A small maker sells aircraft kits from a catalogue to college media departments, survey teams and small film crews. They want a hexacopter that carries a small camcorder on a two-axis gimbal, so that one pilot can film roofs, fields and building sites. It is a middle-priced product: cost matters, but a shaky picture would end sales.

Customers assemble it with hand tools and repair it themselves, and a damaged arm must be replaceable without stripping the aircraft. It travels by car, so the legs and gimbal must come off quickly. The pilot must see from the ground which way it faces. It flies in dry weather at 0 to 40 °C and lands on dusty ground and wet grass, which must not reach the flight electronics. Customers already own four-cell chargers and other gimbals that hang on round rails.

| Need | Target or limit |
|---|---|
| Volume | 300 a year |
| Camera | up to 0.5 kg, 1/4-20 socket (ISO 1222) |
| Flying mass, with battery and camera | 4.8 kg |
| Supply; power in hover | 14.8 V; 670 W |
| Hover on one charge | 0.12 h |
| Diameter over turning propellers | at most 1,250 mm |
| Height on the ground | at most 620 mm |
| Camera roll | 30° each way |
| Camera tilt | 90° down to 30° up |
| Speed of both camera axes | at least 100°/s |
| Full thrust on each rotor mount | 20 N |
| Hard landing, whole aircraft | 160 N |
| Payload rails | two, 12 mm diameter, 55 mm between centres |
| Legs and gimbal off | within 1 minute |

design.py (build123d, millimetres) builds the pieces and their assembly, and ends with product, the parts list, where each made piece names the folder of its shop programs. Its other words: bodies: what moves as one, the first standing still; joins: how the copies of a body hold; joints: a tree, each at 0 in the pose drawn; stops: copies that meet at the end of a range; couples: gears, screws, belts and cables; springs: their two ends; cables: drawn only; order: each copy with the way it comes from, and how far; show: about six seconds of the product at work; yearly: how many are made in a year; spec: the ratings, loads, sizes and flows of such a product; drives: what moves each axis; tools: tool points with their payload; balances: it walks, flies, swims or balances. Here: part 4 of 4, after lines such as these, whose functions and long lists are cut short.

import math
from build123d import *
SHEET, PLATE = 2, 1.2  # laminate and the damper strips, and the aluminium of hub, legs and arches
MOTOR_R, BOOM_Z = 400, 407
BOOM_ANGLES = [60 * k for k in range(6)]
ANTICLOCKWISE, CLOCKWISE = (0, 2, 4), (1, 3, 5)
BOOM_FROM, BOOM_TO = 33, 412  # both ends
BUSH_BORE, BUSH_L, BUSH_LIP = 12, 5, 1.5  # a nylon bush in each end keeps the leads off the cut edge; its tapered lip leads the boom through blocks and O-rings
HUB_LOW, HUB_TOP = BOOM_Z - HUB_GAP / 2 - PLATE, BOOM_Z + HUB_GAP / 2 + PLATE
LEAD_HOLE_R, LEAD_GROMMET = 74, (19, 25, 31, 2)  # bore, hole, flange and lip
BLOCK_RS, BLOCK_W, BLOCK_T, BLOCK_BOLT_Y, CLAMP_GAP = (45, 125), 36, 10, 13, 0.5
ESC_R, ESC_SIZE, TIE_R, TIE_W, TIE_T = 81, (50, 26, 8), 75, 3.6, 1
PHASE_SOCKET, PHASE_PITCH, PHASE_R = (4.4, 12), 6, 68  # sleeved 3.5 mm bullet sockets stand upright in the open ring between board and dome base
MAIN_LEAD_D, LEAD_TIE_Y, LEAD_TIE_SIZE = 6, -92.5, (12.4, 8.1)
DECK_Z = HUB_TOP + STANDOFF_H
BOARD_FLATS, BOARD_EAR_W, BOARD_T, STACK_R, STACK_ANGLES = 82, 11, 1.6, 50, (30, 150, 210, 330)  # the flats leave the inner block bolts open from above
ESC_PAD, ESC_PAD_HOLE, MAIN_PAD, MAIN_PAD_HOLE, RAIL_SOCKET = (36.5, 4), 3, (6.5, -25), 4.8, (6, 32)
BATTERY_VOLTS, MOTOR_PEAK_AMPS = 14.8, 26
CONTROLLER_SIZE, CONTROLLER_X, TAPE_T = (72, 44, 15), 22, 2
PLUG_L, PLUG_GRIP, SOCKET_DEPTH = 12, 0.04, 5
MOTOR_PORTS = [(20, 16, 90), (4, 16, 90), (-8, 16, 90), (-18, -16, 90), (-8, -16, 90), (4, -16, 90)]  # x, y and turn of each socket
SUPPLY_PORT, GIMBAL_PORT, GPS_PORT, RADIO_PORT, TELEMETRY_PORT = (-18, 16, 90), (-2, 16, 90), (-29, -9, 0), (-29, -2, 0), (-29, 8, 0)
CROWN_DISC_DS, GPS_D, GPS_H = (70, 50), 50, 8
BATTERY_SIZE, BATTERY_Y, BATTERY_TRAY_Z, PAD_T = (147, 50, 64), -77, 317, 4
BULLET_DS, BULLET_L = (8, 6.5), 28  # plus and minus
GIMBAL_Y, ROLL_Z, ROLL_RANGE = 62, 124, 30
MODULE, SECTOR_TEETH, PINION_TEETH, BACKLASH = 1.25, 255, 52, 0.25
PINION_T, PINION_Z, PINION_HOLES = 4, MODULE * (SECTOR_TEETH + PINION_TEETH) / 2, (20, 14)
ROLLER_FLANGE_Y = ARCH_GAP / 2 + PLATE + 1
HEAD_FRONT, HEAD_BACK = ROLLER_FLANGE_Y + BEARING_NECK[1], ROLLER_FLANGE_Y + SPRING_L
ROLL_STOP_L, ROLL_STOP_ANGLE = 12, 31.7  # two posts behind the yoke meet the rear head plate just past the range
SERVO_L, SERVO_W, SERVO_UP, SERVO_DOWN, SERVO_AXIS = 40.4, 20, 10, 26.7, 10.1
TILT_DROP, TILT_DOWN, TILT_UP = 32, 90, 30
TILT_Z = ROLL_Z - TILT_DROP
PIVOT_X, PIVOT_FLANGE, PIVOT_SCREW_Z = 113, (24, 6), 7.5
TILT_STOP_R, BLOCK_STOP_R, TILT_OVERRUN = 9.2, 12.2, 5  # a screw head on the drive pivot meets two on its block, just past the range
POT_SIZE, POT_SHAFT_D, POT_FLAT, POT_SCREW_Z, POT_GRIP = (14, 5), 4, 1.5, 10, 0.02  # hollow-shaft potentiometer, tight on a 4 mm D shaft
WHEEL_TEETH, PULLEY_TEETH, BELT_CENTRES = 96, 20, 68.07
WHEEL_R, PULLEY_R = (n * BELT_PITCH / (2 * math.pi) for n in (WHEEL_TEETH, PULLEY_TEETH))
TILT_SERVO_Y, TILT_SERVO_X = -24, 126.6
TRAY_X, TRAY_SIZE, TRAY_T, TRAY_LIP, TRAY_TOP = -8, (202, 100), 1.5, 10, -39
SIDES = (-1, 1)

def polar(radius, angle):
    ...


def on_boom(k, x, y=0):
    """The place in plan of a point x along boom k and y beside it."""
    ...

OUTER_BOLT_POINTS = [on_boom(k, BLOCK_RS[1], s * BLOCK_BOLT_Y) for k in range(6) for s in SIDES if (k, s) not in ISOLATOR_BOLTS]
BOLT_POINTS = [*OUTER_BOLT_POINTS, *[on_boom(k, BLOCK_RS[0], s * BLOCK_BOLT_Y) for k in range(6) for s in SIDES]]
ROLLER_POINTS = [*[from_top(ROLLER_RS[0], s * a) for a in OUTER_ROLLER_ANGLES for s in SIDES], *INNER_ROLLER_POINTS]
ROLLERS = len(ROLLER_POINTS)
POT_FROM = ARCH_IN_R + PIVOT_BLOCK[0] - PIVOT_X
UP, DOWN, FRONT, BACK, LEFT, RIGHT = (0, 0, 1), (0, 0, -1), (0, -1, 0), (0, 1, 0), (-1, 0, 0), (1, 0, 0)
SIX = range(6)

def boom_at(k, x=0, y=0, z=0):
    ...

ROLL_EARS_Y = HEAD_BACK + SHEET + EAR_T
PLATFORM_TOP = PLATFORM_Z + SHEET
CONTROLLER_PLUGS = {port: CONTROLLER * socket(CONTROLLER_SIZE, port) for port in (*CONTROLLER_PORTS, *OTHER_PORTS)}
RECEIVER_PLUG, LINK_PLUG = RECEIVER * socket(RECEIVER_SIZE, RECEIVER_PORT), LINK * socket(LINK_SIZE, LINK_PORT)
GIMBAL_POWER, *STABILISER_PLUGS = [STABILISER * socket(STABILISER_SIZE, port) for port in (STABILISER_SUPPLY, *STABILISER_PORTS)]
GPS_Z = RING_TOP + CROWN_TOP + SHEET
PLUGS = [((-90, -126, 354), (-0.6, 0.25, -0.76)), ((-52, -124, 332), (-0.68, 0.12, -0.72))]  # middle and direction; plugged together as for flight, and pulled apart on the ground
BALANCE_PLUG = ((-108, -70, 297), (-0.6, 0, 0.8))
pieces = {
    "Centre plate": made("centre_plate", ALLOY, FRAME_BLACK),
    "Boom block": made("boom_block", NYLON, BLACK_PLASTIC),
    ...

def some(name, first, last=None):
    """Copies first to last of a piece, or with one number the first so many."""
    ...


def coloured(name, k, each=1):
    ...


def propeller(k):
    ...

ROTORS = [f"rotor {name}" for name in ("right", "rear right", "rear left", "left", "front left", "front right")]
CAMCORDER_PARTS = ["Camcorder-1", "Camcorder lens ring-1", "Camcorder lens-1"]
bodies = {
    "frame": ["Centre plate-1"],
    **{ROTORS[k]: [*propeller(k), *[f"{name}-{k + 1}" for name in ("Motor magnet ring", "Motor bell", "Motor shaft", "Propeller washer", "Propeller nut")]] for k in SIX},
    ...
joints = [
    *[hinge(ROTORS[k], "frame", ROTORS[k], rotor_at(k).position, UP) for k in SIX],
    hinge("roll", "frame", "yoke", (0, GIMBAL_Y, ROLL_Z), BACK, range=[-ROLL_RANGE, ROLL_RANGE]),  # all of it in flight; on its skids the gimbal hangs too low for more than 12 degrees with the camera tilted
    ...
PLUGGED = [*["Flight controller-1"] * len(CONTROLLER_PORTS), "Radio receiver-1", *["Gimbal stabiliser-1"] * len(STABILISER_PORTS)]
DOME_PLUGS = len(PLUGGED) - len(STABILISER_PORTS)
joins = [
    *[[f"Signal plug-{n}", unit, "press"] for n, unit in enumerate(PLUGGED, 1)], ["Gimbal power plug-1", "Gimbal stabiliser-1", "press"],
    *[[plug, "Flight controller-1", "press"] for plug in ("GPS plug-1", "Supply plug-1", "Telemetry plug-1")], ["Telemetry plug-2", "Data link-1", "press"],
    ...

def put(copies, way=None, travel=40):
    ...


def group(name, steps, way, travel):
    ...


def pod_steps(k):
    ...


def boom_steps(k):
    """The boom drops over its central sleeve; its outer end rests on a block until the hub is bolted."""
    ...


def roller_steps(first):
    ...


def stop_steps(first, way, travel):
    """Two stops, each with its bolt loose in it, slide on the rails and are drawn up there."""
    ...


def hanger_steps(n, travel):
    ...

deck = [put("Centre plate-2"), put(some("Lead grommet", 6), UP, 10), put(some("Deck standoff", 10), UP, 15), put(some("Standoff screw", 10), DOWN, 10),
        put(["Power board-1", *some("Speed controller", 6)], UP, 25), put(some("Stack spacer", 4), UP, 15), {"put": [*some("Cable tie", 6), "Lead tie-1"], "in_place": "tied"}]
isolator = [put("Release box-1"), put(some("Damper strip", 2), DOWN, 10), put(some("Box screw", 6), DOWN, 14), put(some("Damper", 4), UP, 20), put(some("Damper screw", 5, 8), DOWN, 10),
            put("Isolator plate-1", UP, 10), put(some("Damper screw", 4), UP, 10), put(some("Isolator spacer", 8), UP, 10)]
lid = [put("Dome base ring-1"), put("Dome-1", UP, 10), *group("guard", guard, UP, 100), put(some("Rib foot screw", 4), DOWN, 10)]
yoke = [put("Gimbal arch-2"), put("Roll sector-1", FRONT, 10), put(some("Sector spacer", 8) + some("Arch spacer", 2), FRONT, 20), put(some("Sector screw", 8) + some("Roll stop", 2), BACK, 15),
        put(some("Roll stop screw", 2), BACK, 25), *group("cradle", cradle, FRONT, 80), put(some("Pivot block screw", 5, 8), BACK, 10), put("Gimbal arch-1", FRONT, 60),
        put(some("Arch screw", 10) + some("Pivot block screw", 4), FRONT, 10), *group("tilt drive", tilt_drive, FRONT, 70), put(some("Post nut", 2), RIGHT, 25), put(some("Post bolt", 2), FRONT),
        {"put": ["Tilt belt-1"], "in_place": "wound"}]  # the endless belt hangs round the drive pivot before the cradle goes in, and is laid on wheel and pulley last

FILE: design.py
rear_head = [put("Gimbal head plate-2"), put(some("Rail grommet", 7, 8), BACK, 10), put(["Roll servo-1", "Roll servo output-1"], BACK, 25), put(some("Roll servo bolt", 4), FRONT, 20),
             put(some("Servo washer", 4), BACK, 30), put(some("Roll servo nut", 4), BACK, 30), put("Roll pinion-1", FRONT, 10), put(some("Pinion screw", 4), FRONT, 10), put("Gimbal stabiliser-1", BACK, 10)]
gimbal = [put("Gimbal head plate-1"), put(some("Rail grommet", 5, 6), FRONT, 10), put(some("Roller axle", ROLLERS), BACK, 10), put(some("Axle screw", ROLLERS), FRONT, 10), *roller_steps(1),
          *group("yoke", yoke, BACK, 130), *roller_steps(ROLLERS + 1), put(some("Roller spring", ROLLERS), BACK, 15),
          {"group": "rear head", "steps": rear_head}, {"put": ["@rear head"], "path": [[0, 0, 4], [0, 40, 0]]},  # the pinion passes over the rear arch and drops into mesh
          put(some("Axle screw", ROLLERS + 1, 2 * ROLLERS), BACK, 10)]
battery_tray = [put("Battery tray-1"), put(some("Hanger bar", 2), UP, 10), put(some("Battery tray screw", 4), DOWN, 12), put("Battery pad-1", DOWN, 10)]
undercarriage = [
    put("Release shoe-1"), put("Release insert-1", FRONT, 12), put(some("Rail block", 2), DOWN, 10), put(some("Shoe screw", 4), UP, 25), put(some("Rail", 2), FRONT, 130),
    put("Rail clamp bolt-1", LEFT, 30), put("Rail clamp bolt-2", RIGHT, 30), put("Rail clamp nut-1", RIGHT, 8), put("Rail clamp nut-2", LEFT, 8),
    put("Cross bracket-1", FRONT, 90), put("Cross bracket-2", BACK, 90), put(some("Bracket screw", 4), FRONT, 10), put(some("Bracket screw", 5, 8), BACK, 10), put(some("Bracket spacer", 4), DOWN),
    put(some("Leg plate", 3, 4), BACK, 20), put(some("Leg top screw", 5, 8), BACK, 15), put(some("Leg spacer", 8) + some("Leg web", 2) + some("Foot", 2), FRONT, 20), put(some("Leg screw", 11, 20), BACK, 12),
    put(some("Leg plate", 2), FRONT, 20), put(some("Leg top screw", 4) + some("Leg screw", 10), FRONT, 15), put(some("Skid tube", 4), FRONT, 230),
    put("Skid pin-1", LEFT, 20), put("Skid pin-2", RIGHT, 20), put(some("Skid cap", 2), FRONT, 15), put(some("Skid cap", 3, 4), BACK, 15),
    *hanger_steps(2, 60), *stop_steps(3, FRONT, 55), *stop_steps(1, FRONT, 30), *hanger_steps(1, 15), *group("battery tray", battery_tray, DOWN, 30),
    put(some("Hanger bolt", 2), FRONT, 20), put(some("Hanger bolt", 3, 4), BACK, 18), put(some("Hanger nut", 2), BACK, 8), put(some("Hanger nut", 3, 4), FRONT, 8),
    *stop_steps(5, BACK, 70), *group("gimbal", gimbal, BACK, 120), *stop_steps(7, BACK, 20),
]
order = [
    put("Centre plate-1"), put("Lead grommet-7", UP, 10), put(some("Boom block", 12), UP, 15), put(some("Central sleeve", 6), UP, 30), *[step for k in SIX for step in boom_steps(k)],
    put(some("Boom block", 13, 24), UP, 25), *group("deck", [*deck, put(some("Hub pillar", 4), DOWN, 10), put(some("Pillar top screw", 4), UP, 10)], UP, 35),
    put(some("Nut bar", 6), DOWN, 10), put(some("Central washer", 6), UP, 15), put(some("Central bolt", 6) + some("Block bolt", len(BOLT_POINTS)) + some("Isolator bolt", 4), UP, 45),
    put(some("Block nut", len(OUTER_BOLT_POINTS)), DOWN, 10),
    *group("isolator", isolator, DOWN, 20), put(some("Isolator nut", 4) + some("Pillar bottom screw", 4), DOWN, 15),
    *[step for k in SIX for step in pod_steps(k)], put(some("Clamp sleeve", 12), DOWN, 40), put(some("Pod washer", 12), DOWN, 12), put(some("Pod nut", 12), DOWN, 12),
    put([coloured("sleeve half", k, 2)[0] for k in SIX], DOWN, 20), put([coloured("sleeve half", k, 2)[1] for k in SIX], UP, 20),
    *group("avionics", [put("Controller platform-1"), put(["Flight controller-1", "Radio receiver-1", "Data link-1"], UP, 20)], UP, 10), put(some("Platform screw", 4), UP, 25),
    put([*some("Signal plug", DOME_PLUGS), *some("Telemetry plug", 2), "GPS plug-1", "Supply plug-1"], UP, 10), *group("lid", lid, UP, 50), put(some("Dome screw", 6), UP, 12),
    *group("undercarriage", undercarriage, BACK, 200), put("Release screw-1", FRONT, 20), put([*some("Signal plug", DOME_PLUGS + 1, len(PLUGGED)), "Gimbal power plug-1"], BACK, 10),
    put(CAMCORDER_PARTS, FRONT, 150), put("Camera screw-1", DOWN, 12), put("Battery-1", FRONT, 70), {"put": some("Battery strap", 2), "in_place": "tied"},
    put([copy for k in SIX for copy in propeller(k)], UP, 30), put(some("Propeller washer", 6), UP, 20), put(some("Propeller nut", 6), UP, 20),
    put(["Plus plug-1", "Minus plug-1", "Balance plug-1"], FRONT, 30),
]

# ---- Electrics
# 14.8 V, 51 A in hover, 165 A peak: battery (250 A) - 8 AWG leads - bullet plugs (200 A), which are the isolator - power board.
#   Minus is plugged first; the tip of the plus plug charges the capacitors through its resistor.
#   The pack is bare cells, with no cut-off, and this rail has no fuse, since either would drop the aircraft. It is charged off the aircraft, on a balancing charger.
#   Power board - 14 AWG pair - speed controller 1 to 6 (40 A) - bullet sockets - three 16 AWG leads through the boom - motor 1 to 6 (26 A peak, sensorless).
# 5 V 3 A, flight rail: fuse F1 - regulator U1 on the power board - flight controller - radio receiver, data link, satellite receiver.
#   The flight controller's outputs 1 to 6 go to the speed controllers; the radio's disarm switch stops them, and it watches the battery's voltage and lands when that is low.
#   Supply lead, 3 cores: 5 V, ground, battery voltage. Satellite receiver, 6: 5 V, ground, TX, RX, SDA, SCL. Data link, 4: 5 V, ground, TX, RX. Radio receiver, 3: 5 V, ground, serial.
# 6 V 5 A, servo rail: fuse F2 - regulator U2 - XT30 lead - gimbal stabiliser - roll servo and tilt servo (2.6 A stall each).
#   The tilt potentiometer goes to the tilt servo; a second plugged lead brings the pilot's tilt command from the flight controller.

RED, YELLOW, BLACK_WIRE, SIGNAL = "#e0304c rubber", "#e8d23c rubber", "black rubber", "#c8503c plastic"


def lead(d, finish, *points):
    """Each point is a place and a direction, on the frame unless a body is named first."""
    return {"d": d, "finish": finish, "through": [[p[0] if len(p) == 3 else "frame", list(p[-2]), list(p[-1])] for p in points]}


def along_boom(k, *points):
    return [(boom_at(k, *place).position, Vector(way).rotate(Axis.Z, BOOM_ANGLES[k])) for place, way in points]


MOTOR_LEAD_D, LEAD_PITCH, BESIDE_SLEEVE, LEAD_TURN_R = 2.5, 2.6, 3.7, 9
LEAD_SIDES = (-1, -1, 1, -1, -1, 1)  # the grommet that each boom's leads take; those in front and behind are left to the main and the gimbal leads


def motor_lead(k, finish, phase):
    """From the motor round the nose of the pod, down the boom, past the central sleeve, out between the blocks, up through a grommet and over to its socket."""
    side, step, turn_x = LEAD_SIDES[k], LEAD_PITCH * phase, BOOM_FROM - BUSH_LIP - 0.5
    outward, pass_y, top = Vector(*polar(1, side * 30)), -side * BESIDE_SLEEVE, HUB_TOP - BOOM_Z + ESC_SIZE[2] + PHASE_SOCKET[1]
    lane = lambda r, z: Vector(r, -side * 1.6, z).rotate(Axis.Z, side * 30)
    rise, end = lane(LEAD_HOLE_R - step, top), Vector(PHASE_R, side * phase * PHASE_PITCH, top)
    return lead(MOTOR_LEAD_D, finish, *along_boom(
        k, ((MOTOR_R + 17.5, step, 22), RIGHT), ((MOTOR_R + 28.2, step, 11), DOWN), ((MOTOR_R + 17.5, step, 0), LEFT), ((BOOM_TO - 40, step, 0), LEFT),
        (((BOOM_TO + BLOCK_RS[1]) / 2 - 20, pass_y / 2 + 0.7 * step, 0.7 * step), LEFT), ((BLOCK_RS[1], pass_y, step), LEFT),
        ((turn_x, pass_y, step), LEFT), ((turn_x - LEAD_TURN_R, pass_y + side * LEAD_TURN_R, step), (0, side, 0)), (lane(30, step), outward), (lane(LEAD_HOLE_R - 10.5, step), outward),
        (lane(LEAD_HOLE_R - step, 10.5), UP), (rise, UP), ((rise + end) / 2 + Vector(UP) * (end - rise).length / 2, (end - rise).normalized()), (end, DOWN)))


def power_lead(k, finish, side):
    return lead(3, finish, *along_boom(k, ((62, side * 8, 21.6), (-0.7, 0, 0.7)), ((48, side * 6.3, 29.5), (-1, -side * 0.15, 0)), ((ESC_PAD[0], side * ESC_PAD[1], 27), (-1, -side * 0.15, -0.4))))


CONTROLLER_TOP = PLATFORM_TOP + TAPE_T + CONTROLLER_SIZE[2]


def from_plug(place, way=1):
    """Where a lead leaves its plug, or with way -1 enters it."""
    return (place * Pos(0, 0, PLUG_L)).position, Plane(place).z_dir * way


def into_controller(port):
    return from_plug(CONTROLLER_PLUGS[port], -1)


def signal_lead(k):
    crest, end = Vector(*on_boom(k, 76), CONTROLLER_TOP - 8), into_controller(MOTOR_PORTS[k])
    middle, way = (crest + end[0]) / 2, end[0] - crest
    return lead(1.3, SIGNAL, ((*on_boom(k, 80), HUB_TOP + ESC_SIZE[2]), UP), (crest, (*on_boom(k, -0.35), 1)), ((middle.X, middle.Y, CONTROLLER_TOP + 20), Vector(way.X, way.Y).normalized()), end)


def servo_lead(*points):
    """Three cores side by side: plus, minus and signal."""
    beside = lambda way: Vector(RIGHT if abs(Vector(way).normalized().Y) > 0.55 else BACK)
    return [lead(1.3, finish, *[(*p[:-2], Vector(p[-2]) + beside(p[-1]) * 1.4 * k, p[-1]) for p in points]) for k, finish in ((-1, RED), (0, SIGNAL), (1, BLACK_WIRE))]


def main_lead(finish, side, plug_at, *to_plug):
    middle, way = Vector(plug_at[0]), Vector(plug_at[1]).normalized()
    x, tied_z = side * (LEAD_TIE_SIZE[0] - MAIN_LEAD_D) / 2, HUB_TOP - PLATE - LEAD_TIE_SIZE[1] + MAIN_LEAD_D / 2
    return lead(MAIN_LEAD_D, finish, ((side * MAIN_PAD[0], MAIN_PAD[1], DECK_Z + BOARD_T + 2.5), (0, -1, 0.15)), ((side * 4.5, -51, 436.2), FRONT), ((x, -68, 425.3), (0, -0.55, -0.83)), ((x, -86, tied_z), FRONT), ((x, -99, tied_z), FRONT),
                *to_plug, (middle - way * BULLET_L / 2, way))


def battery_lead(finish, plug_at, *to_battery):
    middle, way = Vector(plug_at[0]), Vector(plug_at[1]).normalized()
    return lead(MAIN_LEAD_D, finish, (middle + way * BULLET_L / 2, way), *to_battery)


def gimbal_lead(finish, x, plug_place, start):
    return lead(2.4, finish, *start, ((x, 70, 432), (0, 0.4, -1)), ((x, 76, 407), DOWN), ((x, 81, 380), (0, 0.3, -1)), ((x - 8, 101, 345), (-0.3, 0.4, -1)), ((x - 22, 117, 294), DOWN), from_plug(plug_place, -1))


BATTERY_END = -BATTERY_SIZE[0] / 2
SERVO_END = TILT_SERVO_X + SERVO_DOWN
cables = [
    *[motor_lead(k, finish, phase) for k in SIX for phase, finish in enumerate((RED, YELLOW, BLACK_WIRE), -1)],
    *[power_lead(k, finish, side) for k in SIX for finish, side in ((RED, 1), (BLACK_WIRE, -1))],
    *[signal_lead(k) for k in SIX],
    main_lead(RED, -1, PLUGS[0], ((-22, -132, 400), (-0.85, -0.3, -0.35)), ((-58, -135, 383), (-0.85, 0.1, -0.55))),
    main_lead(BLACK_WIRE, 1, PLUGS[1], ((0, -127, 388), (-0.25, -0.3, -0.9)), ((-17, -129, 364), (-0.7, 0.05, -0.7))),
    battery_lead(RED, PLUGS[0], ((-122, -106, 300), (-0.2, 0.3, -0.9)), ((-106, -90, 266), (0.85, 0.3, -0.35)), ((BATTERY_END, -86, 263), RIGHT)),
    battery_lead(BLACK_WIRE, PLUGS[1], ((-86, -117, 304), (-0.85, 0.35, -0.4)), ((-97, -99, 298), (0.1, 1, -0.1)), ((BATTERY_END, -80, 298), RIGHT)),
    lead(2.5, RED, ((BATTERY_END, -70, 280), LEFT), ((-92, -70, 281), (-1, 0, 0.3)), (Vector(BALANCE_PLUG[0]) - Vector(BALANCE_PLUG[1]) * 6, BALANCE_PLUG[1])),
    lead(3, BLACK_WIRE, ((0, -GPS_D / 2, GPS_Z + 4), FRONT), ((0, -44, 536), (0, -0.5, -0.85)), ((-1, -55, 508), (-0.1, -0.55, -0.8)), ((-15, -73, 487), (-0.65, -0.45, -0.6)), ((-46, -76, 464), (-0.8, 0.1, -0.55)),
         ((-84, -52, 449), (-0.85, 0.45, -0.2)), ((-105, -36, 435.5), (0, 0.25, -1)), ((-95, -32, 426), (0.95, 0.2, 0)), ((-68, -26, 438), (0.3, 0.1, 0.95)), ((-48, -22, 474), (0.8, 0.3, 0.55)), ((-18, -10, 482), (0.9, 0.2, -0.1)), into_controller(GPS_PORT)),
    lead(1.3, SIGNAL, from_plug(RECEIVER_PLUG), ((-17, -5, 479), RIGHT), into_controller(RADIO_PORT)),
    lead(2, SIGNAL, from_plug(LINK_PLUG), ((-28, 8, 482), RIGHT), into_controller(TELEMETRY_PORT)),
    lead(2, RED, ((-RAIL_SOCKET[0], RAIL_SOCKET[1], DECK_Z + BOARD_T), UP), ((-4, 33, 471), UP), ((0, 24, 480), (0.45, -0.9, 0)), into_controller(SUPPLY_PORT)),
    gimbal_lead(RED, 2, GIMBAL_POWER, [((*RAIL_SOCKET, DECK_Z + BOARD_T), UP), ((4, 52, 448), BACK)]),
    gimbal_lead(SIGNAL, -2, STABILISER_PLUGS[0], [from_plug(CONTROLLER_PLUGS[GIMBAL_PORT]), ((12, 34, 485), (-0.4, 1, 0)), ((-2, 60, 457), (0, 0.4, -1))]),
    *servo_lead(((-SERVO_AXIS, GIMBAL_Y + ROLL_EARS_Y + 22, ROLL_Z + PINION_Z), LEFT), ((-16, 119, 305), (0.2, 0.4, -1)), ((8, 117, 284), (0.5, -0.7, -0.4)), from_plug(STABILISER_PLUGS[1], -1)),
    *servo_lead(("yoke", (SERVO_END, 38, 134), RIGHT), ("yoke", (174, 40, 112), DOWN), ("yoke", (172, 44, 66), (-0.3, 0, -1)), ("yoke", (146, 36, 22), (-0.7, 0, -0.7)), ("yoke", (122, 42, 20), (-0.5, 0.3, 0.7)),
                ("yoke", (140, 66, 38), (0.9, 0.4, 0.1)), ("yoke", (170, 84, 80), (0.2, 0.1, 1)), ((150, 98, 215), (-0.5, 0, 0.85)), ((50, 119, 268), (-1, 0, 0.1)), from_plug(STABILISER_PLUGS[2], -1)),
    lead(1.3, SIGNAL, ("yoke", (PIVOT_X + POT_FROM + POT_SIZE[1], GIMBAL_Y - 5, TILT_Z), RIGHT), ("yoke", (162, 55, 84), (1, -0.5, 0)), ("yoke", (170, 34, 110), UP), ("yoke", (SERVO_END, 33, 140), LEFT)),
]


def fly(turns, **gimbal_move):
    return {**{ROTORS[k]: 360 * turns * (1 if k in ANTICLOCKWISE else -1) for k in SIX}, **gimbal_move}


ROLL_RATIO, TILT_RATIO = SECTOR_TEETH / PINION_TEETH, WHEEL_TEETH / PULLEY_TEETH
FULL_THRUST, HARD_LANDING, BELT_PULL = 20, 160, 100  # newtons: one rotor; three times the flying weight; where the belt jumps a tooth
SERVO_STALL, SERVO_SPEED, GEAR_EFFICIENCY = 1, 750, 0.9


def servo_drive(joint, unit, ratio, limit=math.inf):
    stall = SERVO_STALL * ratio * GEAR_EFFICIENCY
    return {"joint": joint, "by": [f"{unit}-1", f"{unit} output-1"], "rated": round(stall / 3, 1), "peak": round(min(stall, limit), 1), "speed": round(SERVO_SPEED / ratio)}

product = {
    "name": "Camera hexacopter with two-axis gimbal",
    "yearly": 300,
    "pieces": pieces,
    "bodies": bodies,
    "joins": joins,
    "joints": joints,
    "stops": [*[{"joint": "roll", "at": -s * ROLL_STOP_ANGLE, "between": [f"Roll stop-{n}", "Gimbal head plate-2"]} for n, s in enumerate(SIDES, 1)],
              *[{"joint": "tilt", "at": at, "between": ["Tilt stop screw-3", f"Tilt stop screw-{n}"]} for n, at in enumerate((-TILT_UP - TILT_OVERRUN, TILT_DOWN + TILT_OVERRUN), 1)]],
    "couples": [
        {"follows": "roll pinion", "drive": "roll", "ratio": -ROLL_RATIO, "between": ["Roll pinion-1", "Roll sector-1"]},
        {"follows": "tilt pulley", "drive": "tilt", "between": ["Servo pulley-1", "Tilt wheel-1"], "belt": "Tilt belt-1"},
    ],
    "drives": [
        *[{"joint": ROTORS[k], "by": [f"Motor stator-{k + 1}", f"Motor magnet ring-{k + 1}"], "rated": 0.25, "peak": 0.35, "speed": 45000} for k in SIX],
        servo_drive("roll", "Roll servo", ROLL_RATIO), servo_drive("tilt", "Tilt servo", TILT_RATIO, BELT_PULL * WHEEL_R / 1000),
    ],
    "tools": [{"on": "Camera tray-1", "at": [TRAY_X, GIMBAL_Y, TILT_Z], "payload_kg": 0.5}],
    "springs": [{"copy": f"Roller spring-{n}", **{end: ["frame", [x, GIMBAL_Y + y, ROLL_Z + z]] for end, y in (("from", ROLLER_FLANGE_Y), ("to", HEAD_BACK))}} for n, (x, z) in enumerate(ROLLER_POINTS, 1)],
    "balances": True,
    "cables": cables,
    "order": order,
    "show": [
        {"move": fly(2), "seconds": 1, "steady": True},
        {"move": fly(5, tilt=80), "seconds": 1.5, "steady": True},
        {"move": fly(7, tilt=20, roll=18), "seconds": 1, "steady": True},
        {"move": fly(10, tilt=-25, roll=-18), "seconds": 1.5, "steady": True},
        {"move": fly(12, tilt=0, roll=0), "seconds": 1, "steady": True},
    ],
    "spec": {"grams": 4800, "volts": BATTERY_VOLTS, "watts": 670, "run_hours": 0.12,
             "loads": [{"on": "Motor disc-1", "newtons": FULL_THRUST, "way": UP}, {"on": "Release shoe-1", "newtons": HARD_LANDING, "way": DOWN}]},
}
